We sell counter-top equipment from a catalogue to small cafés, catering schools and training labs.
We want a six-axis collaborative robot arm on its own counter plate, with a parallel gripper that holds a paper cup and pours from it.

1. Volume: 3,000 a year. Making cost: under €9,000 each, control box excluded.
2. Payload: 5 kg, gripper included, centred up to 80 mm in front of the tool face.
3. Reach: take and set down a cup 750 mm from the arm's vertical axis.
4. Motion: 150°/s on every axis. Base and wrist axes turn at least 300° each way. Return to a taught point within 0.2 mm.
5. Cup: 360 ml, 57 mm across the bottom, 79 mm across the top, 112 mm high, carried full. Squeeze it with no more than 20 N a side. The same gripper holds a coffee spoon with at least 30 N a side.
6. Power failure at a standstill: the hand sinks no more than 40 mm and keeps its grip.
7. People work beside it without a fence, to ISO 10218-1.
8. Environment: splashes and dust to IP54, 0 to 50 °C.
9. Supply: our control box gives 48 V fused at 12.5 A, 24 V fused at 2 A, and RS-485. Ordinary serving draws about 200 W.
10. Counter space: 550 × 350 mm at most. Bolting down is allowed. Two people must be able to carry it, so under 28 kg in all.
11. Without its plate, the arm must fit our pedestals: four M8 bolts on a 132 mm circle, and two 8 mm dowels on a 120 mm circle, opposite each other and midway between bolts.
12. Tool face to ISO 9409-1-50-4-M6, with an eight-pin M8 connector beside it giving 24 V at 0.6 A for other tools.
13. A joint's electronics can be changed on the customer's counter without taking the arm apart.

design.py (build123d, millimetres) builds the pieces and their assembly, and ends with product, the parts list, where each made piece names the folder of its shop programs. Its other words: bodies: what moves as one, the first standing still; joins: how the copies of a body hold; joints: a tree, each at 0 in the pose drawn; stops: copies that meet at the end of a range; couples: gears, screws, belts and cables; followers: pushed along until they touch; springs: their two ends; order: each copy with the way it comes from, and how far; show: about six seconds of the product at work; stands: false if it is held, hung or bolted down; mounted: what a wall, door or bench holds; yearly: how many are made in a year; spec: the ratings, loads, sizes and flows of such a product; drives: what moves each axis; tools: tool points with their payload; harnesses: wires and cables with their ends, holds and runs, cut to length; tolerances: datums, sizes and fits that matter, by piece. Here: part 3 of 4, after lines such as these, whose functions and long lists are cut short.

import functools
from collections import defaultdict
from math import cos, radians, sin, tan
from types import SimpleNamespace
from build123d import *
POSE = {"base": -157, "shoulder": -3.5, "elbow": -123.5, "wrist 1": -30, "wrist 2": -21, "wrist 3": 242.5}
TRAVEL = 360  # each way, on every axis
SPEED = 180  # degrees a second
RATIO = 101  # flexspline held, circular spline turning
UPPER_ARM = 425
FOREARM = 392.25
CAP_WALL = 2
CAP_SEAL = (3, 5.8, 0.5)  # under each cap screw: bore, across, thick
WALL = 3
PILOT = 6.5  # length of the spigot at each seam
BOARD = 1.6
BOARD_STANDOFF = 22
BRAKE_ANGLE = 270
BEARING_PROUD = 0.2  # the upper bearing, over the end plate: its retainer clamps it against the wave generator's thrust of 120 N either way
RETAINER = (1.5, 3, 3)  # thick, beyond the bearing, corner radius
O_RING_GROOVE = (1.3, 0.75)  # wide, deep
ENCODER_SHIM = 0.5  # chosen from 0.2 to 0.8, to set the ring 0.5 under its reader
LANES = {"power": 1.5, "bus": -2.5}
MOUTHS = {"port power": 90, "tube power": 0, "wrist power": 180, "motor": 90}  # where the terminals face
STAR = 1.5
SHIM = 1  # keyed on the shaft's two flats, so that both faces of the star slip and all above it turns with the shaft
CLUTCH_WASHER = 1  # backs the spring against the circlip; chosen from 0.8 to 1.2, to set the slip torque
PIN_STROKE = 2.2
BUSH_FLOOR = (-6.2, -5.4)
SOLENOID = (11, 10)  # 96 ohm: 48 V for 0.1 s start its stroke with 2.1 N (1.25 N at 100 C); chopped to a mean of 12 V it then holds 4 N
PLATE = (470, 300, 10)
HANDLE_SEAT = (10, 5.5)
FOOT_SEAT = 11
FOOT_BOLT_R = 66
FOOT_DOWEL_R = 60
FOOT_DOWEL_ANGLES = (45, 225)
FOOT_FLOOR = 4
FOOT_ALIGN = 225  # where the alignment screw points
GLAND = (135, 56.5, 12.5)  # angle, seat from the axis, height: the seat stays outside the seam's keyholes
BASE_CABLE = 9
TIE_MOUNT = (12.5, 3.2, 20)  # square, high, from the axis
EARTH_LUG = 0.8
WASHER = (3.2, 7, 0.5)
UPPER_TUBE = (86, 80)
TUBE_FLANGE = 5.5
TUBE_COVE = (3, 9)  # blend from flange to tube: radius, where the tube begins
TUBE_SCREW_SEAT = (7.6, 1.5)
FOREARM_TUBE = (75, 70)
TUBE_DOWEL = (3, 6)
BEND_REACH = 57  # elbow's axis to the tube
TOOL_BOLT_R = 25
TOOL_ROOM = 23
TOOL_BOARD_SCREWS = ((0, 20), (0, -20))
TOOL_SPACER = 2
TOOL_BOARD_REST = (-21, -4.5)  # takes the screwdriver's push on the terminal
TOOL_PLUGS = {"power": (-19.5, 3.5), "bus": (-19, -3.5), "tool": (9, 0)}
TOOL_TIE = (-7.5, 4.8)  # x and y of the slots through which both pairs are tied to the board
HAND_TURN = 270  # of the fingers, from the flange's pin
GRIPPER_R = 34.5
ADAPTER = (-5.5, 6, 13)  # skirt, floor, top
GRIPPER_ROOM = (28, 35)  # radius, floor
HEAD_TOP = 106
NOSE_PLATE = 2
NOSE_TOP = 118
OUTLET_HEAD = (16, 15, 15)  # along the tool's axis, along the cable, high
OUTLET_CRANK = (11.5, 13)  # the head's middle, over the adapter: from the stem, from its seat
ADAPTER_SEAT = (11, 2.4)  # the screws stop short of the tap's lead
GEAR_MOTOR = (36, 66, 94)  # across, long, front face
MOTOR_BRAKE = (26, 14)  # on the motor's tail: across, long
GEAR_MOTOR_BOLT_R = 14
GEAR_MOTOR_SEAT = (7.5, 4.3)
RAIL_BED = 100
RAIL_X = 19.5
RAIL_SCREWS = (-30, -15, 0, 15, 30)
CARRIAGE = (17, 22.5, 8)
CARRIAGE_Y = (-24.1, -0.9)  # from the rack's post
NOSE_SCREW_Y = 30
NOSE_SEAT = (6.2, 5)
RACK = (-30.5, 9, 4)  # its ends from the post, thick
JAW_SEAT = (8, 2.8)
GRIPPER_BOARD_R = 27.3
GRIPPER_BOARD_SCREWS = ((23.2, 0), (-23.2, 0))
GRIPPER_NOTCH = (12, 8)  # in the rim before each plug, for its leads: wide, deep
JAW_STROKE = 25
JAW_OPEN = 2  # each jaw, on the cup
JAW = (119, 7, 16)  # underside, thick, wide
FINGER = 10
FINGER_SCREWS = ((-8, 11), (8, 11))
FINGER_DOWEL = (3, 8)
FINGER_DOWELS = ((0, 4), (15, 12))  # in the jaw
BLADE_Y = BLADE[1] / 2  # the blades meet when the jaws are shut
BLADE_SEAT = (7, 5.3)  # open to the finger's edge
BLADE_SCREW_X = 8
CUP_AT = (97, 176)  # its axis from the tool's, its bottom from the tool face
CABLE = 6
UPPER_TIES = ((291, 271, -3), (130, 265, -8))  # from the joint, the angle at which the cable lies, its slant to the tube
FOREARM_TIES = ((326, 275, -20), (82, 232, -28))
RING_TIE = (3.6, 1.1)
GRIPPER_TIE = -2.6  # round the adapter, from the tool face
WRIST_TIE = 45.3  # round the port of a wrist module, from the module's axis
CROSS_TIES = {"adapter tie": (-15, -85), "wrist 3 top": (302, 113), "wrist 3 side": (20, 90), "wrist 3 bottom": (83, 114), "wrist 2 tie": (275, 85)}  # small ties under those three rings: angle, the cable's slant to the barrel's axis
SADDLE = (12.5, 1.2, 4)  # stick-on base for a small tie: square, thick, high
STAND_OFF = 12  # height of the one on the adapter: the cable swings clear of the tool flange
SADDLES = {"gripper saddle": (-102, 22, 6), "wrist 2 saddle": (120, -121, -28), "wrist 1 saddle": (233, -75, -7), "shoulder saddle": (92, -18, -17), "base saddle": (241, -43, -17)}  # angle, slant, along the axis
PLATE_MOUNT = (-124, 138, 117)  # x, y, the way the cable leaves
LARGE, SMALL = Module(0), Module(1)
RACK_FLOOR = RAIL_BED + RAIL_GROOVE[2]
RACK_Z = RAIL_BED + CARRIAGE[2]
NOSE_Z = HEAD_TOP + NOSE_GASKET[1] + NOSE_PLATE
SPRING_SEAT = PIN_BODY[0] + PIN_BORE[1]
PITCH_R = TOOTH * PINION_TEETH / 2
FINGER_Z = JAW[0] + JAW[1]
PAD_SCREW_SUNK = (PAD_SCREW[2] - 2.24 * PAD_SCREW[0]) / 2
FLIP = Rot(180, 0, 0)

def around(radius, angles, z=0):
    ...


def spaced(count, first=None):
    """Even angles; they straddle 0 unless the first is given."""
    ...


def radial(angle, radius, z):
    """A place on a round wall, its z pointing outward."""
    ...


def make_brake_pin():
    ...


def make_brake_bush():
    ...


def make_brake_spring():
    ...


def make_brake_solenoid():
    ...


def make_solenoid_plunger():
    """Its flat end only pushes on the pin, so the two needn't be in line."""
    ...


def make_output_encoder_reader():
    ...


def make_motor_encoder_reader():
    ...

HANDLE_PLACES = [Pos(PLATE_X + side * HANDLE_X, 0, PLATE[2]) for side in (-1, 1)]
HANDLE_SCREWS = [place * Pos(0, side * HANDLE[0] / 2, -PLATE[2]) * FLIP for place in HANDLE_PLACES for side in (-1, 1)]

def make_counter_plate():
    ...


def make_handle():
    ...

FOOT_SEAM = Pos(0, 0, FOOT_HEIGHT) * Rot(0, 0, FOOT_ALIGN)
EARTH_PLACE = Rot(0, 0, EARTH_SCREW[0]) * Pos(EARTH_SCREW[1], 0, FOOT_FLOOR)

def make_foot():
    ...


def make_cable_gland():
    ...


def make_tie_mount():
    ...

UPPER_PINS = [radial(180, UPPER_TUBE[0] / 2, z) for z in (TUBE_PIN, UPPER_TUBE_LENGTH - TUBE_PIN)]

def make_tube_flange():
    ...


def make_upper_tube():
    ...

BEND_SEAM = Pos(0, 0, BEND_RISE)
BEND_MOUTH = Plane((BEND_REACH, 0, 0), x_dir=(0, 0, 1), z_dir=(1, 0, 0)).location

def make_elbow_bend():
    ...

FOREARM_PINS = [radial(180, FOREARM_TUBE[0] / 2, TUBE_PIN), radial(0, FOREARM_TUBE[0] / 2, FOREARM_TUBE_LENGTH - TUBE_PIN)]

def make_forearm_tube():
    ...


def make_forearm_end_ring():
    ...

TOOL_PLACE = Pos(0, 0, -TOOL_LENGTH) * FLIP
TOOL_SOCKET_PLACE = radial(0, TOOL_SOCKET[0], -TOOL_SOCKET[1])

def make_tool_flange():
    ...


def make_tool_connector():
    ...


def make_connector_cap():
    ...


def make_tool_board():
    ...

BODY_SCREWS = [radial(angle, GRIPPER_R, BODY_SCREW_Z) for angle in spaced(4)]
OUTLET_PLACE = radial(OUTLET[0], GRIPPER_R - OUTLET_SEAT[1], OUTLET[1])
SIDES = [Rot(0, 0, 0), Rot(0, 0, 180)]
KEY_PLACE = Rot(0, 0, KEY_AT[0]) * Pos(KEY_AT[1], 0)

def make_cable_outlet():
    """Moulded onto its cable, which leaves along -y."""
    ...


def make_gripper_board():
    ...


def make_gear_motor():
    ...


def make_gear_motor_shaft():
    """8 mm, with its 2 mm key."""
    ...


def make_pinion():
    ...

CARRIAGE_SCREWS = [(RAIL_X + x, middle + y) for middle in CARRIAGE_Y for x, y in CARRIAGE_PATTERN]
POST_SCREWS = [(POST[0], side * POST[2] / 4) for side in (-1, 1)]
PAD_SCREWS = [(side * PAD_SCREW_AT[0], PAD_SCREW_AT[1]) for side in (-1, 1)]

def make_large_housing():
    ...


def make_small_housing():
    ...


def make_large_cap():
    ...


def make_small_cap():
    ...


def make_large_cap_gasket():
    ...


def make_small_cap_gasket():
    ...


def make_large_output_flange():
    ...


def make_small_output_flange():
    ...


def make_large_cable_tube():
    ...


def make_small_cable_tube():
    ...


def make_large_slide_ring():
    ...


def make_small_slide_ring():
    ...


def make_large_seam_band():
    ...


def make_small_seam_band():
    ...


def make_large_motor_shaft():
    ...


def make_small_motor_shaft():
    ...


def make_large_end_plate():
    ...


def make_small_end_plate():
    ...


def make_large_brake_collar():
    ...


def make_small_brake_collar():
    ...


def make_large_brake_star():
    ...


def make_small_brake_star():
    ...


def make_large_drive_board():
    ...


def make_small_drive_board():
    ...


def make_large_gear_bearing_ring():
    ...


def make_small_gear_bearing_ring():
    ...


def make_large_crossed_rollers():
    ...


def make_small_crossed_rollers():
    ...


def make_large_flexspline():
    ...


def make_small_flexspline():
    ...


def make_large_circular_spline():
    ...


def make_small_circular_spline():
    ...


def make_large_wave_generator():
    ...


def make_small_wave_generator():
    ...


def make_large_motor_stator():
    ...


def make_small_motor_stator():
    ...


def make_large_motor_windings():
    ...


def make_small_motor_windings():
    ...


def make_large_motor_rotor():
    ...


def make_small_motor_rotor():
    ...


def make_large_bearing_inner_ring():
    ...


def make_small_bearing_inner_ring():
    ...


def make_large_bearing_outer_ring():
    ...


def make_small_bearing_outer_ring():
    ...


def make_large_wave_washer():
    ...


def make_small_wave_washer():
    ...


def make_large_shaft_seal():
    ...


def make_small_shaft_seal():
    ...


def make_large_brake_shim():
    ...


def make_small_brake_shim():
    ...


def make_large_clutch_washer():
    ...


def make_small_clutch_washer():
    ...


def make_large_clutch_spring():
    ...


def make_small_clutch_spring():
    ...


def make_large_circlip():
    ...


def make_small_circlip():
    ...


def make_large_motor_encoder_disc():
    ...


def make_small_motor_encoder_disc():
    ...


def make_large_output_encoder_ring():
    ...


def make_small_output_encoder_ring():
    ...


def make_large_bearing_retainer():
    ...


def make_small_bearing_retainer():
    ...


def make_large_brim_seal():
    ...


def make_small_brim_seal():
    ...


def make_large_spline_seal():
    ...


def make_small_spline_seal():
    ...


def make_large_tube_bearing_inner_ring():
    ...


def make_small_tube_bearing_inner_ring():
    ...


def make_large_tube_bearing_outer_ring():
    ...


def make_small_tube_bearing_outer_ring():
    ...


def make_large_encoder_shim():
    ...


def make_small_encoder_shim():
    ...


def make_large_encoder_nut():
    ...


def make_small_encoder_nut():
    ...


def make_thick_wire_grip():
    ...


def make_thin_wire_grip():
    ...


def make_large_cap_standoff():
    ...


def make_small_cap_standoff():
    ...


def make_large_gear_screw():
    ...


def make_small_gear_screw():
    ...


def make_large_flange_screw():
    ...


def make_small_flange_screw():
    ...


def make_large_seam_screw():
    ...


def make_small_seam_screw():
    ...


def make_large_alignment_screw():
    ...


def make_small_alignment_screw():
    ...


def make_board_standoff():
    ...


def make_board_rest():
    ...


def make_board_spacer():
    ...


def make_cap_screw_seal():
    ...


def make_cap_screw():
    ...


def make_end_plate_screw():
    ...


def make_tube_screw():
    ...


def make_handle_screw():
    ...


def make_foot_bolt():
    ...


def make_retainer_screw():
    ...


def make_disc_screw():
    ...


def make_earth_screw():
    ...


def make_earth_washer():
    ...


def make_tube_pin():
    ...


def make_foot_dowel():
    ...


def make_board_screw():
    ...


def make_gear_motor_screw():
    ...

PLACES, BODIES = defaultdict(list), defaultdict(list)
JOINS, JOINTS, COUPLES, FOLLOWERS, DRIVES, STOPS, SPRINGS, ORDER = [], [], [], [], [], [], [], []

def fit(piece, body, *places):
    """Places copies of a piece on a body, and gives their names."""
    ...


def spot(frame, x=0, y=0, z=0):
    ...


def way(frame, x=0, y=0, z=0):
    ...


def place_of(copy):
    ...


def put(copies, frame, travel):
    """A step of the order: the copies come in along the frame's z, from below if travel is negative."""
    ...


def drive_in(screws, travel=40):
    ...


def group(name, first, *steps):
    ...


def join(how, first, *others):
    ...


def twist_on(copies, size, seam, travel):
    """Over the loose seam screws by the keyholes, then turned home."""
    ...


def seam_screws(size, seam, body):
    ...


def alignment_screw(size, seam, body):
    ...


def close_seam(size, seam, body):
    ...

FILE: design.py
def module(name, size, case, seam, near, far, housing_turns=False, thick_wires=()):
    """One joint between two links, built aside. case is the housing's frame, seam that of its output face."""
    held, output = (far, near) if housing_turns else (near, far)
    shaft_body, pin_body, plunger_body, out = f"{name} rotor", f"{name} brake pin", f"{name} plunger", seam * Pos(0, 0, size.seam)

    def part(piece, body, *places):
        return fit(f"{size.name} {piece}", body, *(places or [case]))

    def at(z):
        return case * Pos(0, 0, z)

    def circle(frame, radius, angles, z, turn=Location()):
        return [frame * place * turn for place in around(radius, angles, z)]

    shell, seal = part("housing", held), part("shaft seal", held, at(size.gear_seat))
    stack, copper = part("motor stator", held), part("motor windings", held)
    shaft, magnets, cam = part("motor shaft", shaft_body), part("motor rotor", shaft_body), part("wave generator", shaft_body)
    upper, lower = at(size.bearing_z), at(size.spline_z - size.bearing[2])
    top_inner, top_outer = part("bearing inner ring", shaft_body, upper), part("bearing outer ring", held, upper)
    low_inner, low_outer = part("bearing inner ring", shaft_body, lower), part("bearing outer ring", output, lower)
    tube_bearing = part("tube bearing inner ring", output, at(size.tube_bearing_z)) + part("tube bearing outer ring", shaft_body, at(size.tube_bearing_z))
    spline = part("circular spline", output, out)
    gear = part("flexspline", held) + part("gear bearing ring", held) + part("crossed rollers", held) + spline + cam
    flange, tube = part("output flange", output, out), part("cable tube", output, out)
    collar, disc, target = part("brake collar", shaft_body), part("motor encoder disc", shaft_body), part("output encoder ring", output, out)
    brake = circle(case, size.pin_r, [BRAKE_ANGLE], size.plate_top)[0]
    star = part("brake star", f"{name} clutch", at(size.star_z))
    coil_place = brake * Pos(0, 0, BOARD_STANDOFF - SOLENOID[1])
    plate, bush = part("end plate", held), fit("Brake bush", held, brake)
    pin, spring = fit("Brake pin", pin_body, brake), fit("Brake spring", held, brake * Pos(0, 0, BUSH_FLOOR[1]))
    coil, plunger = fit("Brake solenoid", held, coil_place), fit("Solenoid plunger", plunger_body, coil_place)
    board = part("drive board", held, at(size.board_z))
    readers = (fit("Output encoder reader", held, at(size.board_z) * Pos(*size.ring_reader)), fit("Motor encoder reader", held, at(size.board_z) * Pos(*size.disc_reader)))
    grips = {side: fit(f"{'Thick' if side in thick_wires else 'Thin'} wire grip", held, at(size.board_z) * Pos(x, 0))[0] for side, x in size.grip_x.items()}
    retainer_z = size.plate_top + BEARING_PROUD

    cover = group(f"{name} end plate", plate, put(bush, case, 20), put(top_inner + top_outer, case, 20), put(part("bearing retainer", held, at(retainer_z)), case, 20),
                  drive_in(fit("Retainer screw", held, *circle(case, size.retainer_screw_r, spaced(4), retainer_z + RETAINER[0]))))
    spindle = group(f"{name} spindle", shaft, put(magnets, case, -80), put(cover, case, 40))  # pressed on by the bearing's inner ring
    reducer = group(f"{name} reducer", gear, put(part("brim seal", held, at(size.gear_seat - O_RING_GROOVE[1] / 2)), case, 10),
                    put(part("spline seal", output, at(size.spline_z + O_RING_GROOVE[1] / 2)), case, -10))
    hub = group(f"{name} flange", flange, put(tube, case, 30), put(part("wave washer", output, at(size.tube_z)), case, 130))
    electronics = group(f"{name} board", board, put(readers[0] + readers[1], case, -10), put(coil + plunger, case, -20))
    built = group(
        f"{name} module", shell,
        put(seal, case, -60),
        put(stack + copper, case, 90),
        put(spindle, case, 140),  # on a mandrel through the hollow shaft, which keeps the magnets off the stator until the end plate's pilot is in
        drive_in(fit("End plate screw", held, *circle(case, size.plate_screw_r, size.plate_angles, size.plate_top)), 60),
        put(reducer, case, -60),  # the shaft's bare upper end stands on the anvil for this press and for the lower bearing's
        drive_in(part("gear screw", held, *circle(case, size.gear_screw_r, spaced(size.screws), size.race_z, FLIP)), 60),
        put(low_inner + low_outer, case, -20),
        put(hub, case, -130),
        drive_in(part("flange screw", output, *circle(out, size.spline_screw_r, spaced(size.screws), size.spline_z - size.spline_grip, FLIP))),
        put(spring, case, 50),
        put(pin, case, 60),
        put(collar, case, 60),
        put(star, case, 50),
        put(part("brake shim", shaft_body, at(size.star_z + STAR)), case, 50),
        put(part("clutch spring", shaft_body, at(size.star_z + STAR + SHIM - size.clutch_squeeze / 2)), case, 50),
        put(part("clutch washer", shaft_body, at(size.clip_z - CLUTCH_WASHER)), case, 50),
        put(part("circlip", shaft_body, at(size.clip_z)), case, 50),
        put(tube_bearing, case, 40),
        put(disc, case, 40),
        drive_in(fit("Disc screw", shaft_body, case * radial(*size.disc_screw)), 50),
        put(part("encoder shim", output, at(size.ring_z - ENCODER_SHIM)), case, 40),
        put(target, case, 40),
        drive_in(part("encoder nut", output, at(size.tube_top))),
        drive_in(fit("Board standoff", held, *circle(case, size.cap_screw_r, size.cap_angles, size.plate_top)), 60),
        put(electronics, case, 50),
        drive_in(part("cap standoff", held, *circle(case, size.cap_screw_r, size.cap_angles, size.board_z + BOARD))))
    closing = [put(list(grips.values()), case, 30), put(part("cap gasket", held, case * size.slope), case, 60), put(part("cap", held), case, 70),
               put(fit("Cap screw seal", held, *circle(case, size.cap_screw_r, size.cap_angles, size.boss_z + CAP_WALL)), case, 20),
               drive_in(fit("Cap screw", held, *circle(case, size.cap_screw_r, size.cap_angles, size.boss_z + CAP_WALL + CAP_SEAL[2])), 20)]

    join("press", shell, seal)  # its rubber rim is sold oversize and drawn at size
    join("glue", shell, stack)
    join("press", shaft, cam, top_inner, low_inner)
    join("glue", shaft, magnets, collar)
    join("press", flange, tube)
    join("press", plate, bush)
    join("solder", board, coil, *readers)
    axis = {"at": spot(case), "axis": way(case, z=1)}
    # The range is the controller's; on the counter the shoulder and the elbow meet the plate or the arm before its ends
    # The brake is drawn released, as under power.
    JOINTS.extend([
        {"name": name, "type": "hinge", "on": near, "moves": far, **axis, "range": [-TRAVEL - POSE[name], TRAVEL - POSE[name]]},
        {"name": shaft_body, "type": "hinge", "on": held, "moves": shaft_body, **axis},
        {"name": f"{name} clutch", "type": "hinge", "on": shaft_body, "moves": f"{name} clutch", **axis, "at": spot(case, z=size.star_z), "holds_by": star + collar},
        {"name": plunger_body, "type": "slide", "on": held, "moves": plunger_body, **axis, "at": spot(coil_place, z=4), "range": [0, PIN_STROKE], "holds_by": coil + plunger},
        {"name": pin_body, "type": "slide", "on": held, "moves": pin_body, **axis, "at": spot(brake), "range": [0, PIN_STROKE]}])
    STOPS.extend({"joint": plunger_body, "at": end, "between": plunger + coil} for end in (0, PIN_STROKE))
    FOLLOWERS.append({"joint": pin_body, "between": pin + plunger, "toward": 1})
    SPRINGS.append({"copy": spring[0], "from": [held, spot(brake, z=BUSH_FLOOR[1])], "to": [pin_body, spot(brake, z=SPRING_SEAT)]})
    COUPLES.append({"follows": shaft_body, "drive": name, "ratio": -RATIO if housing_turns else RATIO, "between": cam + spline, "unit": True})
    DRIVES.append({"joint": name, "by": stack + magnets, "rated": size.rated, "peak": size.peak, "speed": SPEED, "brake": True})
    return SimpleNamespace(name=name, size=size, case=case, built=built, closing=closing, grips=grips, board=board[0], windings=copper[0])


def tube_pins(tube, body, places, sleeves):
    """The steps that press a pin through each end of a tube, flush, while its glue is wet."""
    pins = [fit("Tube pin", body, place_of(tube[0]) * place * Pos(0, 0, -TUBE_DOWEL[1])) for place in places]
    for pin, sleeve in zip(pins, sleeves):
        join("press", pin, tube, sleeve)
    return [drive_in(pin, 12) for pin in pins]


def housing_on(size, seam, angle):
    return seam * Rot(0, 0, angle) * Pos(0, 0, size.seam)


def seam_of(size, case, angle):
    return case * Rot(0, 0, angle) * Pos(0, 0, -size.seam)


# The chain of frames, from the plate to the tool face
FOOT = Pos(0, 0, PLATE[2])
BASE_SEAM = FOOT * FOOT_SEAM
BASE = housing_on(LARGE, BASE_SEAM, POSE["base"] - FOOT_ALIGN)
SHOULDER_SEAM = BASE * LARGE.port_place
SHOULDER = housing_on(LARGE, SHOULDER_SEAM, POSE["shoulder"])
ELBOW = SHOULDER * Pos(UPPER_ARM, 0, 0) * Rot(0, 0, 180)
TUBE_ENDS = [SHOULDER * LARGE.port_place, ELBOW * LARGE.port_place]
ELBOW_SEAM = seam_of(LARGE, ELBOW, POSE["elbow"] + 180)
BEND = ELBOW_SEAM * BEND_SEAM.inverse()
WRIST_1 = BEND * Pos(FOREARM, 0, 0) * Rot(0, 180, 0)
FOREARM_SEAM = WRIST_1 * SMALL.port_place
WRIST_1_SEAM = seam_of(SMALL, WRIST_1, POSE["wrist 1"])
WRIST_2 = WRIST_1_SEAM * SMALL.port_place.inverse()
WRIST_2_SEAM = seam_of(SMALL, WRIST_2, POSE["wrist 2"])
WRIST_3 = WRIST_2_SEAM * SMALL.port_place.inverse()
WRIST_3_SEAM = seam_of(SMALL, WRIST_3, POSE["wrist 3"] - 180)
TOOL = WRIST_3_SEAM * TOOL_PLACE
HAND = TOOL * Rot(0, 0, HAND_TURN)

# Plate and foot
ORDER += [
    {"put": fit("Counter plate", "stand", Location())},
    put(fit("Handle", "stand", *HANDLE_PLACES), FOOT, 30),
    drive_in(fit("Handle screw", "stand", *(place * Pos(0, 0, -HANDLE_SEAT[1]) for place in HANDLE_SCREWS))),
    put(fit("Foot dowel", "stand", *around(FOOT_DOWEL_R, FOOT_DOWEL_ANGLES, 1)), FOOT, 30),
    put(fit("Foot", "stand", FOOT), FOOT, 30),
    drive_in(fit("Foot bolt", "stand", *around(FOOT_BOLT_R, spaced(4, 0), PLATE[2] + FOOT_SEAT))),
    drive_in(fit("Cable gland", "stand", FOOT * radial(*GLAND)), 30),
    put(fit("Tie mount", "stand", FOOT * Rot(0, 0, GLAND[0]) * Pos(TIE_MOUNT[2], 0, FOOT_FLOOR)), FOOT, 30),
    put(fit("Earth washer", "stand", FOOT * EARTH_PLACE * Pos(0, 0, EARTH_LUG)), FOOT, 30),
    drive_in(fit("Earth screw", "stand", FOOT * EARTH_PLACE * Pos(0, 0, EARTH_LUG + WASHER[2]))),
    seam_screws(LARGE, BASE_SEAM, "stand")]
JOINS += [*([f"Foot dowel-{k}", "Counter plate-1", "press"] for k in (1, 2)), ["Tie mount-1", "Foot-1", "glue"]]

# Base and shoulder
base = module("base", LARGE, BASE, BASE_SEAM, "stand", "turret", housing_turns=True, thick_wires=("tube", "port"))
ORDER.append(twist_on(base.built, LARGE, BASE_SEAM, 40))
close_seam(LARGE, BASE_SEAM, "stand")
ORDER.append(seam_screws(LARGE, SHOULDER_SEAM, "turret"))
shoulder = module("shoulder", LARGE, SHOULDER, SHOULDER_SEAM, "turret", "upper arm", housing_turns=True, thick_wires=("tube", "port"))
ORDER.append(twist_on(shoulder.built, LARGE, SHOULDER_SEAM, 40))
close_seam(LARGE, SHOULDER_SEAM, "turret")

# Upper arm and elbow
upper_tube = fit("Upper tube", "upper arm", TUBE_ENDS[0] * Pos(0, 0, TUBE_COVE[1]))
tube_flanges = [fit("Tube flange", "upper arm", end) for end in TUBE_ENDS]
join("glue", upper_tube, *tube_flanges)
upper_arm = group("upper tube", upper_tube, *(put(flange, end, -40) for flange, end in zip(tube_flanges, TUBE_ENDS)), *tube_pins(upper_tube, "upper arm", UPPER_PINS, tube_flanges))
elbow = module("elbow", LARGE, ELBOW, ELBOW_SEAM, "upper arm", "forearm", thick_wires=("port",))
for built, end in zip((upper_arm, elbow.built), TUBE_ENDS):
    ORDER += [put(built, TUBE_ENDS[0], 40), alignment_screw(LARGE, end, "upper arm")]
    for place in around(LARGE.seam_r, spaced(LARGE.screws), TUBE_FLANGE - TUBE_SCREW_SEAT[1]):
        ORDER.append({"put": fit("Tube screw", "upper arm", end * place), "path": [[20 * v for v in way(end * place, z=1)], [60 * v for v in way(end * place, x=1, z=1)]]})

# Forearm
forearm_tube, bend, end_ring = fit("Forearm tube", "forearm", BEND * BEND_MOUTH), fit("Elbow bend", "forearm", BEND), fit("Forearm end ring", "forearm", FOREARM_SEAM)
join("glue", forearm_tube, bend, end_ring)
forearm = group("forearm", bend, put(forearm_tube, BEND * BEND_MOUTH, 40), put(end_ring, FOREARM_SEAM, -40),
                *tube_pins(forearm_tube, "forearm", FOREARM_PINS, (bend, end_ring)), seam_screws(LARGE, ELBOW_SEAM, "forearm"))
ORDER.append(twist_on(forearm, LARGE, ELBOW_SEAM, -40))
close_seam(LARGE, ELBOW_SEAM, "forearm")

# Wrist
wrists = []
for name, case, port, seam, near, far in (("wrist 1", WRIST_1, FOREARM_SEAM, WRIST_1_SEAM, "forearm", "wrist link 1"), ("wrist 2", WRIST_2, WRIST_1_SEAM, WRIST_2_SEAM, "wrist link 1", "wrist link 2"),
                                          ("wrist 3", WRIST_3, WRIST_2_SEAM, WRIST_3_SEAM, "wrist link 2", "hand")):
    wrists.append(module(name, SMALL, case, seam, near, far))
    ORDER[-1]["steps"].append(seam_screws(SMALL, port, near))
    ORDER.append(twist_on(wrists[-1].built, SMALL, port, -40))
    close_seam(SMALL, port, near)
MODULES = [base, shoulder, elbow, *wrists]

# Tool flange
TOOL_FLOOR = WRIST_3_SEAM * Pos(0, 0, -TOOL_ROOM)
tool_flange = group(
    "tool flange", fit("Tool flange", "hand", WRIST_3_SEAM),
    put(fit("Board spacer", "hand", *(TOOL_FLOOR * Pos(x, y) for x, y in TOOL_BOARD_SCREWS)), TOOL_FLOOR, 30),
    put(fit("Board rest", "hand", TOOL_FLOOR * Pos(*TOOL_BOARD_REST)), TOOL_FLOOR, 30),
    put(fit("Tool board", "hand", TOOL_FLOOR * Pos(0, 0, TOOL_SPACER)), TOOL_FLOOR, 30),
    drive_in(fit("Board screw", "hand", *(TOOL_FLOOR * Pos(x, y, TOOL_SPACER + BOARD) for x, y in TOOL_BOARD_SCREWS))),
    drive_in(fit("Tool connector", "hand", WRIST_3_SEAM * TOOL_SOCKET_PLACE), 20),
    drive_in(fit("Connector cap", "hand", WRIST_3_SEAM * TOOL_SOCKET_PLACE), 20),
    seam_screws(SMALL, WRIST_3_SEAM, "hand"))
JOINS.append(["Board rest-1", "Tool flange-1", "glue"])
ORDER.append(twist_on(tool_flange, SMALL, WRIST_3_SEAM, -40))
close_seam(SMALL, WRIST_3_SEAM, "hand")
for joint in MODULES:
    ORDER += joint.closing

# Gripper
MOTOR_FACE = HAND * Pos(0, 0, GEAR_MOTOR[2])
GRIPPER_BOARD = HAND * Pos(0, 0, GRIPPER_ROOM[1] - BOARD_STANDOFF) * FLIP
JAW_SIDES = {"left jaw": HAND * SIDES[0], "right jaw": HAND * SIDES[1]}
gear_motor, pinion_shaft = fit("Gear motor", "hand", MOTOR_FACE), fit("Gear motor shaft", "pinion", MOTOR_FACE)
pinion = fit("Pinion", "pinion", HAND * Pos(0, 0, RACK_Z))
join("glue", pinion_shaft, pinion)  # the key carries the torque
gripper_steps = [
    put(gear_motor + pinion_shaft, HAND, -120),
    drive_in(fit("Gear motor screw", "hand", *(HAND * place for place in around(GEAR_MOTOR_BOLT_R, spaced(4), RACK_FLOOR - GEAR_MOTOR_SEAT[1])))),
    put(pinion, HAND, 20),
    drive_in(fit("Board standoff", "hand", *(GRIPPER_BOARD * Pos(x, y, -BOARD_STANDOFF) for x, y in GRIPPER_BOARD_SCREWS)), 60),
    put(fit("Gripper board", "hand", GRIPPER_BOARD), GRIPPER_BOARD, 30),
    drive_in(fit("Board screw", "hand", *(GRIPPER_BOARD * Pos(x, y, BOARD) for x, y in GRIPPER_BOARD_SCREWS))),
    drive_in(fit("Cable outlet", "hand", HAND * OUTLET_PLACE), 20)]
finger_steps = []
JAW_RANGE = [-JAW_OPEN, JAW_STROKE - JAW_OPEN]
JOINTS.append({"name": "gripper", "type": "hinge", "on": "hand", "moves": "pinion", "at": spot(MOTOR_FACE), "axis": way(HAND, z=1), "range": [end / radians(PITCH_R) for end in JAW_RANGE]})
# The board sets the current: for 15 N a jaw on the cup, 40 N on the spoon, and 133 N at most.
# That is 15.5 N m from the cup to the farther rail, or 670 N on each of its two carriages, which bear 1240 N.
# The brake is lifted only while the jaws move, and closes before the current is taken off: its 0.04 N m through 139 to 1 hold 5.5 N m at the pinion, so the grip stays without power.
DRIVES.append({"joint": "gripper", "by": gear_motor + pinion_shaft, "rated": 2.4, "peak": 2.5, "speed": 240, "brake": True})
for (jaw, side), finger, hand in zip(JAW_SIDES.items(), ("Left cup finger", "Right cup finger"), (1, -1)):
    rack_place, face = side * Pos(0, JAW_OPEN, RACK_Z), side * Pos(0, JAW_OPEN, FINGER_Z)
    pad = face * Pos(hand * CUP_AT[0], 0)
    rack, carriages = fit("Rack", jaw, rack_place), fit("Carriage", jaw, *(rack_place * Pos(RAIL_X, y, -CARRIAGE[2]) for y in CARRIAGE_Y))
    pushed = [(JAW_STROKE - JAW_OPEN) * v for v in way(side, y=1)]
    rail_screws = fit("Rail screw", "hand", *(side * Pos(RAIL_X, y, RAIL_BED + 2.5) for y in RAIL_SCREWS))
    gripper_steps += [
        put(fit("Rail", "hand", side * Pos(RAIL_X, 0, RAIL_BED)) + carriages, HAND, 30),
        drive_in(rail_screws[3:]),
        {**drive_in(rail_screws[2:3]), "aside": {carriages[1]: pushed}},
        {**drive_in(rail_screws[:2]), "aside": dict.fromkeys(carriages, pushed)},
        put(rack, HAND, 30),
        drive_in(fit("Carriage screw", jaw, *(rack_place * Pos(x, y, RACK[2]) for x, y in CARRIAGE_SCREWS)))]
    built = group(finger.lower(), fit(finger, jaw, face if hand > 0 else face * Rot(0, 0, 180)),
                  put(fit("Finger pad", jaw, pad), HAND, -20),
                  drive_in(fit("Pad screw", jaw, *(pad * Pos(x, y, FINGER - PAD_SCREW_SUNK) for x, y in PAD_SCREWS))),
                  put(fit("Spoon blade", jaw, face * Pos(0, BLADE_Y, FINGER)), HAND, 20),
                  drive_in(fit("Blade screw", jaw, *(face * Pos(x, BLADE_Y, BLADE_SEAT[1]) * FLIP for x in (-BLADE_SCREW_X, BLADE_SCREW_X)))))
    block, dowels = fit("Jaw", jaw, face * Pos(0, 0, -JAW[1])), fit("Finger dowel", jaw, *(face * Pos(x, y, -FINGER_DOWEL[1] / 2) for x, y in FINGER_DOWELS))
    JOINS += [[pin, block[0], "press"] for pin in dowels]
    finger_steps += [
        put(group(f"{jaw} with dowels", block, put(dowels, HAND, 20)), HAND, 30),
        drive_in(fit("Jaw screw", jaw, *(rack_place * Pos(x, y, FINGER_Z - RACK_Z - JAW_SEAT[1]) for x, y in POST_SCREWS))),
        put(built, HAND, 40),
        drive_in(fit("Finger screw", jaw, *(face * Pos(x, y, FINGER) for x, y in FINGER_SCREWS)), 70)]
    JOINTS.append({"name": jaw, "type": "slide", "on": "hand", "moves": jaw, "at": spot(rack_place, RAIL_X, sum(CARRIAGE_Y) / 2, -5), "axis": way(side, y=1), "range": JAW_RANGE})
    STOPS += [{"joint": jaw, "at": end, "between": [rack[0], "Gripper nose-1"]} for end in JAW_RANGE]
    COUPLES.append({"follows": jaw, "drive": "gripper", "ratio": radians(PITCH_R), "between": rack + pinion})
gripper = group("gripper", fit("Gripper body", "hand", HAND), *gripper_steps, put(fit("Nose gasket", "hand", HAND * Pos(0, 0, HEAD_TOP)), HAND, 30),
                put(fit("Nose plate", "hand", HAND * Pos(0, 0, NOSE_Z - NOSE_PLATE)), HAND, 30), put(fit("Gripper nose", "hand", HAND), HAND, 30),
                drive_in(fit("Nose screw", "hand", *(side * Pos(0, NOSE_SCREW_Y, NOSE_TOP - NOSE_SEAT[1]) for side in JAW_SIDES.values()))))
adapter = group("adapter", fit("Gripper adapter", "hand", TOOL), put(fit("Tool dowel", "hand", TOOL * Pos(TOOL_BOLT_R, 0, -ADAPTER[1])), TOOL, -20),
                put(fit("Gripper dowel", "hand", TOOL * KEY_PLACE * Pos(0, 0, 0.4)), TOOL, 20))
ORDER += [
    put(adapter, TOOL, 30),
    drive_in(fit("Adapter screw", "hand", *(TOOL * place for place in around(TOOL_BOLT_R, spaced(4), ADAPTER[1] - ADAPTER_SEAT[1])))),
    put(gripper, TOOL, 30),
    *(drive_in(fit("Gripper set screw", "hand", TOOL * place), 15) for place in BODY_SCREWS),
    *(step for pair in zip(finger_steps[:4], finger_steps[4:]) for step in pair)]
JOINS += [[pin, "Gripper adapter-1", "press"] for pin in ("Tool dowel-1", "Gripper dowel-1")]

# Ties and saddles of the gripper's cable, from the hand to the plate, and the cup
RING_TIES = (fit("Gripper tie", "hand", HAND * Pos(0, 0, GRIPPER_TIE)) + fit("Wrist tie", "wrist link 2", WRIST_3 * radial(0, WRIST_TIE, 0) * Rot(0, 0, 180))
             + fit("Wrist tie", "wrist link 1", WRIST_2 * radial(0, WRIST_TIE, 0) * Rot(0, 0, 180)))
TIES = (fit("Forearm tie", "forearm", *(BEND * BEND_MOUTH * Pos(0, 0, x - BEND_REACH) * Rot(0, 0, turn) for x, turn, _ in FOREARM_TIES))
        + fit("Upper arm tie", "upper arm", *(TUBE_ENDS[0] * Pos(0, 0, x - LARGE.port) * Rot(0, 0, turn) for x, turn, _ in UPPER_TIES)))
ORDER += [{"put": [tie], "in_place": "tied"} for tie in RING_TIES + TIES]
JOINS += [[tie, limb, "tie"] for tie, limb in zip(RING_TIES + TIES, ["Gripper adapter-1", "Small housing-3", "Small housing-2", *2 * forearm_tube, *2 * upper_tube])]


def stick_on(piece, body, place, carrier):
    copy = fit(piece, body, place)
    ORDER.append(put(copy, place, 20))
    JOINS.append([*copy, carrier, "glue"])
    return copy[0]


SADDLE_COPIES = {name: stick_on(f"{size} cable saddle", body, frame * radial(SADDLES[name][0], radius, SADDLES[name][2]), carrier) for name, size, body, frame, radius, carrier in (
    ("gripper saddle", "Gripper", "hand", HAND, GRIPPER_R, "Gripper adapter-1"),
    ("wrist 2 saddle", "Small", "wrist link 1", WRIST_2, SMALL.radius, "Small housing-2"),
    ("wrist 1 saddle", "Small", "forearm", WRIST_1, SMALL.radius, "Small housing-1"),
    ("shoulder saddle", "Large", "upper arm", SHOULDER, LARGE.radius, "Large housing-2"),
    ("base saddle", "Large", "turret", BASE, LARGE.radius, "Large housing-1"))}
PLATE_MOUNT_PLACE = FOOT * Pos(*PLATE_MOUNT[:2]) * Rot(0, 0, PLATE_MOUNT[2])
plate_mount = stick_on("Tie mount", "stand", PLATE_MOUNT_PLACE, "Counter plate-1")
ORDER.append(put(fit("Paper cup", "hand", HAND * Pos(CUP_AT[0], 0, CUP_AT[1]) * FLIP), HAND, -80))  # only the fingers hold it; it is listed with the hand


# Wiring
# 48 V from the control box's 600 W supply, fused there at 12.5 A: base cable, then from board to board with the RS-485 pair, on 1.5 mm2 as far as the elbow.
# Through base and shoulder each pole is two wires of 0.75 mm2, crimped together in a twin ferrule: they bear more twist and bending than one.
# That lets one large joint give its rated torque at full speed (11 A); where several work hard at once, the controller slows the move to stay within the supply.
# The elbow's board feeds wrists and tool through its 5 A fuse, on AWG22.
# The stop button has the drives brake to rest (category 1); contactors then cut the 48 V and the gripper's 24 V, and the pins spring in. The box takes the braking energy.
# The base cable's earth core ends on the foot and its screen in the gland. 0 V is earthed in the box and nowhere else, so no return current passes a bearing:
# each housing and the tool flange meet it only through 1 Mohm and 4.7 nF on their board.
# Both cables to the control box are drawn only to the plate's edge
# Each drive board makes 12 V (gate drivers) and 3.3 V (both processors, both encoder readers) and drives its motor:
# 11 A rated and 15 A peak in a large joint, 1.5 and 3.9 A in a small one. Solenoid and readers are soldered to the board; without power the brakes close.
# A second processor reads encoders, currents and bus beside the first; if they disagree or pass a limit, it takes the 12 V from the gate drivers and cuts the solenoid out.
# The tool board gives the tool connector 0, 12 or 24 V and 0.6 A through a current-limited switch. The gripper takes 24 V, 1 A, fused at 2 A in the box, and its own RS-485 pair by the outer cable.
# That cable is tied on outside, on both sides of every joint. Between these holds it has a loop that winds onto the joint's barrel, for a whole turn each way.

HARNESSES = []
PLUG_REFS = {"port power": "J1", "tube power": "J2", "motor": "J3", "port bus": "J4", "tube bus": "J5", "wrist power": "J6"}
CHAIN = (("0.75 mm2", 12.5, "+48V", 2), ("1.5 mm2", 12.5), ("AWG22", 5, "+48V_WRIST>+48V"), ("AWG22", 3.5), ("AWG22", 2), ("AWG22", 0.5))  # from the base to the tool board
CHAIN_LENGTHS = {"power": (305, 415, 565, 222, 222, 180), "bus": (180, 415, 565, 142, 145, 115)}  # from hold to hold
TAILS = {LARGE: {"port power": 38, "tube power": 38, "wrist power": 37, "port bus": 45, "tube bus": 50},  # from a board's plug to its grip
         SMALL: {"port power": 39, "tube power": 28, "port bus": 30, "tube bus": 37}}
TOOL_TAILS = {"power": 5, "bus": 6}
# Before a cable tube's foot the power pair lies in one flat turn round the axis. It takes more than half of the joint's twist off the stretch in the tube.
PORT_LOOPS = {LARGE: (61, 30), SMALL: (39, 19)}  # from the module's axis, radius
TOOL_LOOP = ((3, 3, 8), (12, -2, 11), (13, -12, 11), (4, -18, 11), (-5, -14, 10), (-5, -5, 11))


def trail(frame, *points):
    return [spot(frame, *point) for point in points]


def board_end(board, ref, terminal_mouth=None):
    return {"board": board, "ref": ref, **({"out": terminal_mouth} if terminal_mouth else {})}


def drive_end(joint, plug):
    return board_end(joint.board, PLUG_REFS[plug], plug in MOUTHS and way(joint.case * Rot(0, 0, MOUTHS[plug]), x=1))


def port_loop(size):
    """Out of the top of the window, two thirds of a turn round the port's axis along the barrel's wall, and on half the radius in to that axis."""
    x, radius = PORT_LOOPS[size]
    steps = [(radius * cos(radians(max(0, angle - 240))), radians(angle)) for angle in range(75, 330, 30)]
    return [(size.radius - WALL, -2, 0.85 * radius), *((x * cos(r * sin(angle) / x), -r * sin(angle), r * cos(angle)) for r, angle in steps)]


def leaving(joint, side, pair, terminal=None, looped=False):
    """A pair's end on a drive board, its tail as far as the grip, and its way out of the module by the port's window or the cable tube."""
    size, lane, grip = joint.size, LANES[pair], joint.grips[side]
    plug = f"{terminal if terminal and pair == 'power' else side} {pair}"
    (x, y), at, top, after = size.plugs[plug], size.grip_x[side], size.board_z + BOARD, f"@{joint.name} module"
    arch, notch = top + (14 if size is LARGE else 10.5), size.board_r - 2.3
    down = port_loop(size) if looped and pair == "power" else [(notch, lane, size.deck + 2), (notch + 3, lane, 4)]
    out = [*down, (size.port - PILOT + 3, lane, 0)] if side == "port" else [(0, lane, 0), (0, lane, -size.seam)]
    return SimpleNamespace(end={**drive_end(joint, plug), "after": after}, hold={"by": grip, "at": spot(joint.case, at, lane, top), "along": way(joint.case, z=-1), "after": grip},
                           tail=[TAILS[size][plug], spot(joint.case, (x + 3 * at) / 4, (y + 3 * lane) / 4, arch)], out=trail(joint.case, *out))


def tool_side(pair):
    """A pair's end on the tool board, and its tie."""
    y, top = TOOL_PLUGS[pair][1], TOOL_SPACER + BOARD
    end = board_end("Tool board-1", "J1" if pair == "power" else "J2", pair == "power" and way(TOOL_FLOOR, x=1))
    return SimpleNamespace(end={**end, "after": "Tool board-1"}, hold={"tie": "Tool board-1", "at": spot(TOOL_FLOOR, TOOL_TIE[0], 0.75 * y, top + 1.4), "along": way(TOOL_FLOOR, x=1)},
                           tail=[TOOL_TAILS[pair]], out=trail(TOOL_FLOOR, *(TOOL_LOOP if pair == "power" else ()), (0, LANES[pair], TOOL_ROOM - PILOT)))


def pair_wires(pair, start, end, gauge, amps, plus="+48V", parallel=1):
    if pair == "power":
        return [[net, f"{start}.{pin}", f"{end}.{pin}", f"{gauge} PTFE flex {colour}", amps / parallel] for pin, net, colour in parallel * [(1, plus, "red"), (2, "GND", "black")]]
    return [["BUS_A", f"{start}.1", f"{end}.1", "AWG26 PTFE flex white", 0.05], ["BUS_B", f"{start}.2", f"{end}.2", "AWG26 PTFE flex blue", 0.05]]


# Each link is connected at its near end first. Its tails hang out of the open seam, and are passed through each piece as that is offered up.
for pair, lane in LANES.items():
    links = (("Base to shoulder", leaving(base, "port", pair, looped=True), [], leaving(shoulder, "tube", pair)),
             ("Upper arm", leaving(shoulder, "port", pair), [], leaving(elbow, "port", pair)),
             ("Forearm", leaving(elbow, "tube", pair, "wrist"), trail(BEND, (3, lane, 25), (35, lane, 0)), leaving(wrists[0], "port", pair)),
             ("Wrist 1 to 2", leaving(wrists[0], "tube", pair), [], leaving(wrists[1], "port", pair, looped=True)),
             ("Wrist 2 to 3", leaving(wrists[1], "tube", pair), [], leaving(wrists[2], "port", pair, looped=True)),
             ("Tool", tool_side(pair), [], leaving(wrists[2], "tube", pair)))
    for (name, near, between, far), wire, length in zip(links, CHAIN, CHAIN_LENGTHS[pair]):
        via = ["near", *near.tail, "near hold", length, *near.out, *between, *reversed(far.out), "far hold", *far.tail, "far"]
        HARNESSES.append({"name": f"{name}, {pair}", "after": near.end["after"], "ends": {"near": near.end, "far": {**far.end, **({"after": "@tool flange"} if name == "Tool" else {})}},
                          "holds": {"near hold": near.hold, "far hold": far.hold}, "wires": pair_wires(pair, "near", "far", *wire),
                          "runs": [{"via": via, **({"cover": "twisted"} if pair == "bus" else {})}]})

for joint in MODULES:
    size = joint.size
    notch, top, (gauge, amps, length, aside, knee) = size.board_r - 2.3, size.board_z + BOARD, ("AWG16", 11, 53, -0.3, 2.8) if size is LARGE else ("AWG22", 1.5, 44.5, 1.5, -3)
    HARNESSES.append({
        "name": f"{joint.name} motor", "after": f"@{joint.name} board",
        "ends": {"coil": {"on": joint.windings, "by": "lead", "at": spot(joint.case, 0, size.lead_r, size.stator_z + size.stack + size.winding), "out": way(joint.case, z=1), "row": way(joint.case, x=-1)},
                 "drive": drive_end(joint, "motor")},
        "runs": [{"via": ["coil", length, *trail(joint.case, (0, size.lead_r + aside, size.plate_top + 2.5 - aside), (0, notch - 2.5 + aside, size.star_z + knee), (0, notch + 0.5, top - 3)), "drive"], "dressed": True, "cover": "sleeve"}],
        "wires": [[f"PHASE_{phase}", f"coil.{pin}", f"drive.{pin}", f"{gauge} PTFE {colour}", amps] for pin, (phase, colour) in enumerate(zip("WVU", ("black", "white", "red")), 1)]})

GLAND_PLACE, FOOT_ROOM = FOOT * radial(*GLAND), FOOT * Rot(0, 0, GLAND[0])
FOOT_LOOP = trail(FOOT_ROOM, (3, 11, 8), (-13, 24, 8), (-29, 9, 8), (-25, -15, 8), (-6, -25, 8), (8, -16, 8), (4, -6, 8))
BASE_PAIRS = {pair: leaving(base, "tube", pair) for pair in LANES}
BASE_CORES = (*2 * [("+48V", "power.1", 0.75, "red", 6.25), ("GND", "power.2", 0.75, "black", 6.25)],  # net, where it ends, mm2, colour, amps
              ("BUS_A", "bus.1", 0.14, "white", 0.05), ("BUS_B", "bus.2", 0.14, "blue", 0.05), ("PE", "earth.1", 1.5, "green-yellow", 0))
HARNESSES.append({
    "name": "Base cable", "after": "Cable gland-1",
    "ends": {"box": {"by": "open", "at": spot(FOOT_ROOM, 210, 0, BASE_CABLE / 2 + 0.2), "out": way(FOOT_ROOM, x=-1)}, "strip": {"by": "strip", "on": "Cable gland-1", "at": spot(GLAND_PLACE, z=LARGE.pilot_r - GLAND[1]), "along": way(GLAND_PLACE, z=-1)},
             "earth": {"on": "Foot-1", "by": "ring M3", "at": spot(FOOT * EARTH_PLACE), "out": way(FOOT_ROOM, x=1), "row": way(FOOT, z=1)}, **{pair: side.end for pair, side in BASE_PAIRS.items()}},
    "holds": {"gland": {"by": "Cable gland-1", "at": spot(GLAND_PLACE, z=14), "along": way(GLAND_PLACE, z=-1)},
              "tie": {"tie": "Tie mount-1", "at": spot(place_of("Tie mount-1"), z=TIE_MOUNT[1] + 2.6), "along": way(FOOT_ROOM, x=-1)}, **{f"{pair} hold": side.hold for pair, side in BASE_PAIRS.items()}},
    "runs": [["box", 140.5, "gland", 24.5, "strip", 28, "tie"], ["strip", 40, "earth"],
             *(["tie", *slack, *reversed(BASE_PAIRS[pair].out), f"{pair} hold", *BASE_PAIRS[pair].tail, pair] for pair, slack in (("power", [268, *FOOT_LOOP]), ("bus", [140])))],
    "cables": [{"kind": "7x0.75 screened cable", "d": BASE_CABLE, "from": "box", "to": "strip",
                "cores": [[net, str(core), str(core), f"{colour} {area} mm2", amps] for core, (net, _, area, colour, amps) in enumerate(BASE_CORES, 1)]}],
    "wires": [[net, f"strip.{core}", end, f"{area} mm2 PTFE flex {colour}", amps] for core, (net, end, area, colour, amps) in enumerate(BASE_CORES, 1)]})

TOOL_PINS = (("AI2", "white"), ("AI3", "brown"), ("DI1", "green"), ("DI0", "yellow"), ("+TOOL", "grey"), ("DO1", "pink"), ("DO0", "blue"), ("GND", "red"))
SOCKET = WRIST_3_SEAM * TOOL_SOCKET_PLACE
HARNESSES.append({
    "name": "Tool connector", "after": "Tool connector-1",
    "ends": {"socket": {"on": "Tool connector-1", "by": "lead", "at": spot(SOCKET, z=-7), "out": way(SOCKET, z=-1), "row": way(SOCKET, y=1), "pitch": 0.8},
             "board": {**board_end("Tool board-1", "J3"), "fitted_in_place": True}},
    "runs": [["socket", 14, "board"]],
    "wires": [[net, f"socket.{pin}", f"board.{pin}", f"AWG28 PTFE {colour}", 0.6] for pin, (net, colour) in enumerate(TOOL_PINS, 1)]})

MOTOR_PINS = (("MOTOR_1", "red", 1), ("MOTOR_2", "white", 1), ("+24V", "orange", 0.09), ("BRAKE", "brown", 0.09),
              ("GND", "black", 0.02), ("+3V3", "blue", 0.02), ("ENC_A", "yellow", 0.01), ("ENC_B", "green", 0.01))
NOTCH_R = GRIPPER_BOARD_R - GRIPPER_NOTCH[1] / 2
HARNESSES.append({
    "name": "Gripper motor", "after": "Gripper board-1",
    "ends": {"motor": {"on": "Gear motor-1", "by": "lead", "at": spot(MOTOR_FACE, 0, -(GEAR_MOTOR[0] + MOTOR_BRAKE[0]) / 4, -GEAR_MOTOR[1]), "out": way(HAND, z=-1), "row": way(HAND, x=1), "pitch": 0.9},
             "board": {**board_end("Gripper board-1", "J2"), "fitted_in_place": True}},
    "runs": [["motor", 30, spot(GRIPPER_BOARD, 0, NOTCH_R), "board"]],
    "wires": [[net, f"motor.{pin}", f"board.{pin}", f"AWG26 PTFE {colour}", amps] for pin, (net, colour, amps) in enumerate(MOTOR_PINS, 1)]})

GRIPPER_CORES = (("+24V_IN", "red", 1), ("GND", "black", 1), ("BUS_A", "white", 0.05), ("BUS_B", "blue", 0.05))
OUTLET_FRAME = HAND * OUTLET_PLACE
HARNESSES.append({
    "name": "Gripper inlet", "after": "Cable outlet-1",
    "ends": {"outlet": {"on": "Cable outlet-1", "by": "lead", "at": spot(OUTLET_FRAME, z=-6), "out": way(OUTLET_FRAME, z=-1), "row": way(HAND, x=1)},
             "board": {**board_end("Gripper board-1", "J1"), "fitted_in_place": True}},
    "runs": [["outlet", 20, spot(GRIPPER_BOARD, 0, -NOTCH_R), "board"]],
    "wires": [[net, f"outlet.{pin}", f"board.{pin}", f"AWG24 PTFE flex {colour}", amps] for pin, (net, colour, amps) in enumerate(GRIPPER_CORES, 1)]})


def lying_on(place, high, slant):
    """Where the gripper's cable is held: on a seat that high over a place."""
    return {"at": spot(place, z=high + CABLE / 2), "along": way(place * Rot(0, 0, slant), x=1)}


CABLE_HOLDS = {
    **{tie: {"by": tie, **lying_on(place_of(tie) * radial(0, tube[0] / 2, 0), 0, slant)}
       for tie, tube, (_, _, slant) in zip(TIES, 2 * [FOREARM_TUBE] + 2 * [UPPER_TUBE], FOREARM_TIES + UPPER_TIES)},
    **{name: {"tie": RING_TIES[k], **lying_on(place_of(RING_TIES[k]) * radial(angle, SMALL.radius if k else GRIPPER_R, 0), RING_TIE[1] + 0.1, slant)}
       for k, (name, (angle, slant)) in zip((0, 1, 1, 1, 2), CROSS_TIES.items())},
    **{name: {"tie": saddle, **lying_on(place_of(saddle), (STAND_OFF if name == "gripper saddle" else SADDLE[2]) + 0.1, SADDLES[name][1])} for name, saddle in SADDLE_COPIES.items()},
    "plate mount": {"tie": plate_mount, **lying_on(PLATE_MOUNT_PLACE, TIE_MOUNT[1] + 0.1, 0)}}
HARNESSES.append({
    "name": "Gripper cable",
    "ends": {"outlet": {"on": "Cable outlet-1", "by": "mould", "at": spot(OUTLET_FRAME, OUTLET_CRANK[0], -OUTLET_HEAD[1] / 2, OUTLET_CRANK[1]), "out": way(OUTLET_FRAME, y=-1)},
             "box": {"by": "open", "at": spot(PLATE_MOUNT_PLACE, 30, 0, CABLE / 2 + 2), "out": way(PLATE_MOUNT_PLACE, x=-1)}},
    "holds": CABLE_HOLDS,
    "runs": [["outlet", 77, spot(HAND, 37, 27, 3), "adapter tie",
              102, spot(HAND, 18, -42, 25), "gripper saddle",
              395, *trail(WRIST_3, (-40, -46, -48), (-81, -36, -23), (-114, -2, -16), (-111, 45, -23), (-73, 74, -32), (-24, 76, -29), (18, 59, -11)), "wrist 3 top",
              59, spot(WRIST_3, 49, 14, 41), "wrist 3 side",
              48, spot(WRIST_3, 42, -34, 27), "wrist 3 bottom",
              450, *trail(WRIST_2, (-23, 66, -28), (-67, 98, -13), (-120, 113, -10), (-167, 92, -27), (-168, 45, -53), (-123, 16, -62), (-68, 18, -52)), "wrist 2 saddle",
              93, spot(WRIST_2, 20, 52, -26), "wrist 2 tie",
              480, *trail(WRIST_1, (33, -67, -61), (77, -105, -73), (112, -152, -61), (116, -182, -12), (84, -164, 32), (46, -120, 36), (13, -75, 15)), "wrist 1 saddle",
              181, *trail(WRIST_1, (-46, 1, -20), (-20, 36, -25), (23, 43, -18)), TIES[0],
              251, *trail(BEND, (278, 44, -9), (228, 50, -11), (178, 51, -8), (128, 45, -11)), TIES[1],
              535, *trail(ELBOW, (1, 27, -171), (-19, -35, -185), (-38, -96, -168), (-42, -135, -116), (-22, -133, -53), (17, -100, -12), (70, -62, 2)), TIES[2],
              162, TIES[3],
              168, *trail(SHOULDER, (78, 58, 9), (26, 65, 22)), "shoulder saddle",
              500, *trail(SHOULDER, (-4, 76, -77), (-30, 108, -123), (-42, 159, -156), (-8, 206, -169), (48, 196, -154), (58, 139, -137), (25, 88, -140)), "base saddle",
              610, *trail(FOOT, (70, 65, 31), (138, 91, 12), (173, 154, -3), (131, 210, -14), (58, 197, -8), (2, 146, 3), (-61, 107, 6)), "plate mount", 30, "box"]],
    "cables": [{"kind": "4x0.2 robot cable", "d": CABLE, "from": "outlet", "to": "box", "cores": [[net, str(pin), str(pin), colour, amps] for pin, (net, colour, amps) in enumerate(GRIPPER_CORES, 1)]}]})


def copies(name, piece):
    return [place * piece for place in PLACES[name]]


if __name__ == "__main__":
    assembly = Compound(children=[
        *copies("Counter plate", make_counter_plate()),  # Counter plate
        *copies("Handle", make_handle()),  # Handle
        *copies("Handle screw", make_handle_screw()),  # Handle screw
        *copies("Foot dowel", make_foot_dowel()),  # Foot dowel
        *copies("Foot", make_foot()),  # Foot
        *copies("Foot bolt", make_foot_bolt()),  # Foot bolt
        *copies("Cable gland", make_cable_gland()),  # Cable gland
        *copies("Tie mount", make_tie_mount()),  # Tie mount
        *copies("Earth washer", make_earth_washer()),  # Earth washer
        *copies("Earth screw", make_earth_screw()),  # Earth screw
        *copies("Large seam screw", make_large_seam_screw()),  # Large seam screw
        *copies("Large housing", make_large_housing()),  # Large housing
        *copies("Large shaft seal", make_large_shaft_seal()),  # Large shaft seal
        *copies("Large motor stator", make_large_motor_stator()),  # Large motor stator
        *copies("Large motor windings", make_large_motor_windings()),  # Large motor windings
        *copies("Large motor shaft", make_large_motor_shaft()),  # Large motor shaft
        *copies("Large motor rotor", make_large_motor_rotor()),  # Large motor rotor
        *copies("Large wave generator", make_large_wave_generator()),  # Large wave generator
        *copies("Large bearing inner ring", make_large_bearing_inner_ring()),  # Large bearing inner ring
        *copies("Large bearing outer ring", make_large_bearing_outer_ring()),  # Large bearing outer ring
        *copies("Large circular spline", make_large_circular_spline()),  # Large circular spline
        *copies("Large flexspline", make_large_flexspline()),  # Large flexspline
        *copies("Large gear bearing ring", make_large_gear_bearing_ring()),  # Large gear bearing ring
        *copies("Large crossed rollers", make_large_crossed_rollers()),  # Large crossed rollers
        *copies("Large output flange", make_large_output_flange()),  # Large output flange
        *copies("Large cable tube", make_large_cable_tube()),  # Large cable tube
        *copies("Large brake collar", make_large_brake_collar()),  # Large brake collar
        *copies("Large motor encoder disc", make_large_motor_encoder_disc()),  # Large motor encoder disc
        *copies("Large output encoder ring", make_large_output_encoder_ring()),  # Large output encoder ring
        *copies("Large brake star", make_large_brake_star()),  # Large brake star
        *copies("Brake pin", make_brake_pin()),  # Brake pin
        *copies("Brake spring", make_brake_spring()),  # Brake spring
        *copies("Brake solenoid", make_brake_solenoid()),  # Brake solenoid
        *copies("Solenoid plunger", make_solenoid_plunger()),  # Solenoid plunger
        *copies("Large drive board", make_large_drive_board()),  # Large drive board
        *copies("Output encoder reader", make_output_encoder_reader()),  # Output encoder reader
        *copies("Motor encoder reader", make_motor_encoder_reader()),  # Motor encoder reader

        *copies("Large wave washer", make_large_wave_washer()),  # Large wave washer
        *copies("Large end plate", make_large_end_plate()),  # Large end plate
        *copies("End plate screw", make_end_plate_screw()),  # End plate screw
        *copies("Large gear screw", make_large_gear_screw()),  # Large gear screw
        *copies("Large flange screw", make_large_flange_screw()),  # Large flange screw
        *copies("Large brake shim", make_large_brake_shim()),  # Large brake shim
        *copies("Large clutch spring", make_large_clutch_spring()),  # Large clutch spring
        *copies("Large clutch washer", make_large_clutch_washer()),  # Large clutch washer
        *copies("Large circlip", make_large_circlip()),  # Large circlip
        *copies("Large bearing retainer", make_large_bearing_retainer()),  # Large bearing retainer
        *copies("Large brim seal", make_large_brim_seal()),  # Large brim seal
        *copies("Large spline seal", make_large_spline_seal()),  # Large spline seal
        *copies("Large tube bearing inner ring", make_large_tube_bearing_inner_ring()),  # Large tube bearing inner ring
        *copies("Large tube bearing outer ring", make_large_tube_bearing_outer_ring()),  # Large tube bearing outer ring
        *copies("Large encoder shim", make_large_encoder_shim()),  # Large encoder shim
        *copies("Large encoder nut", make_large_encoder_nut()),  # Large encoder nut
        *copies("Retainer screw", make_retainer_screw()),  # Retainer screw
        *copies("Disc screw", make_disc_screw()),  # Disc screw
        *copies("Brake bush", make_brake_bush()),  # Brake bush
        *copies("Thick wire grip", make_thick_wire_grip()),  # Thick wire grip
        *copies("Thin wire grip", make_thin_wire_grip()),  # Thin wire grip
        *copies("Board standoff", make_board_standoff()),  # Board standoff
        *copies("Large cap standoff", make_large_cap_standoff()),  # Large cap standoff
        *copies("Large cap gasket", make_large_cap_gasket()),  # Large cap gasket
        *copies("Large cap", make_large_cap()),  # Large cap
        *copies("Cap screw seal", make_cap_screw_seal()),  # Cap screw seal
        *copies("Cap screw", make_cap_screw()),  # Cap screw
        *copies("Large alignment screw", make_large_alignment_screw()),  # Large alignment screw
        *copies("Large slide ring", make_large_slide_ring()),  # Large slide ring
        *copies("Large seam band", make_large_seam_band()),  # Large seam band
        *copies("Upper tube", make_upper_tube()),  # Upper tube
        *copies("Tube flange", make_tube_flange()),  # Tube flange
        *copies("Tube screw", make_tube_screw()),  # Tube screw
        *copies("Forearm tube", make_forearm_tube()),  # Forearm tube
        *copies("Elbow bend", make_elbow_bend()),  # Elbow bend
        *copies("Forearm end ring", make_forearm_end_ring()),  # Forearm end ring
        *copies("Tube pin", make_tube_pin()),  # Tube pin
        *copies("Small housing", make_small_housing()),  # Small housing
        *copies("Small shaft seal", make_small_shaft_seal()),  # Small shaft seal
        *copies("Small motor stator", make_small_motor_stator()),  # Small motor stator
        *copies("Small motor windings", make_small_motor_windings()),  # Small motor windings
        *copies("Small motor shaft", make_small_motor_shaft()),  # Small motor shaft
        *copies("Small motor rotor", make_small_motor_rotor()),  # Small motor rotor
        *copies("Small wave generator", make_small_wave_generator()),  # Small wave generator
        *copies("Small bearing inner ring", make_small_bearing_inner_ring()),  # Small bearing inner ring
        *copies("Small bearing outer ring", make_small_bearing_outer_ring()),  # Small bearing outer ring
        *copies("Small circular spline", make_small_circular_spline()),  # Small circular spline
        *copies("Small flexspline", make_small_flexspline()),  # Small flexspline
        *copies("Small gear bearing ring", make_small_gear_bearing_ring()),  # Small gear bearing ring
        *copies("Small crossed rollers", make_small_crossed_rollers()),  # Small crossed rollers
        *copies("Small output flange", make_small_output_flange()),  # Small output flange
        *copies("Small cable tube", make_small_cable_tube()),  # Small cable tube
        *copies("Small brake collar", make_small_brake_collar()),  # Small brake collar
        *copies("Small motor encoder disc", make_small_motor_encoder_disc()),  # Small motor encoder disc
        *copies("Small output encoder ring", make_small_output_encoder_ring()),  # Small output encoder ring
        *copies("Small brake star", make_small_brake_star()),  # Small brake star
        *copies("Small drive board", make_small_drive_board()),  # Small drive board
        *copies("Small wave washer", make_small_wave_washer()),  # Small wave washer
        *copies("Small end plate", make_small_end_plate()),  # Small end plate
        *copies("Small gear screw", make_small_gear_screw()),  # Small gear screw
        *copies("Small flange screw", make_small_flange_screw()),  # Small flange screw
        *copies("Small brake shim", make_small_brake_shim()),  # Small brake shim
        *copies("Small clutch spring", make_small_clutch_spring()),  # Small clutch spring
        *copies("Small clutch washer", make_small_clutch_washer()),  # Small clutch washer
        *copies("Small circlip", make_small_circlip()),  # Small circlip
        *copies("Small bearing retainer", make_small_bearing_retainer()),  # Small bearing retainer
        *copies("Small brim seal", make_small_brim_seal()),  # Small brim seal
        *copies("Small spline seal", make_small_spline_seal()),  # Small spline seal
        *copies("Small tube bearing inner ring", make_small_tube_bearing_inner_ring()),  # Small tube bearing inner ring
        *copies("Small tube bearing outer ring", make_small_tube_bearing_outer_ring()),  # Small tube bearing outer ring
        *copies("Small encoder shim", make_small_encoder_shim()),  # Small encoder shim
        *copies("Small encoder nut", make_small_encoder_nut()),  # Small encoder nut
        *copies("Small cap standoff", make_small_cap_standoff()),  # Small cap standoff
        *copies("Small cap gasket", make_small_cap_gasket()),  # Small cap gasket
        *copies("Small cap", make_small_cap()),  # Small cap
        *copies("Small seam screw", make_small_seam_screw()),  # Small seam screw
        *copies("Small alignment screw", make_small_alignment_screw()),  # Small alignment screw
        *copies("Small slide ring", make_small_slide_ring()),  # Small slide ring
        *copies("Small seam band", make_small_seam_band()),  # Small seam band
        *copies("Tool flange", make_tool_flange()),  # Tool flange
        *copies("Board spacer", make_board_spacer()),  # Board spacer
        *copies("Board rest", make_board_rest()),  # Board rest
        *copies("Tool board", make_tool_board()),  # Tool board
        *copies("Board screw", make_board_screw()),  # Board screw
        *copies("Tool connector", make_tool_connector()),  # Tool connector
        *copies("Connector cap", make_connector_cap()),  # Connector cap
        *copies("Gear motor", make_gear_motor()),  # Gear motor
        *copies("Gear motor shaft", make_gear_motor_shaft()),  # Gear motor shaft
        *copies("Pinion", make_pinion()),  # Pinion
        *copies("Gear motor screw", make_gear_motor_screw()),  # Gear motor screw
        *copies("Gripper board", make_gripper_board()),  # Gripper board
        *copies("Cable outlet", make_cable_outlet()),  # Cable outlet
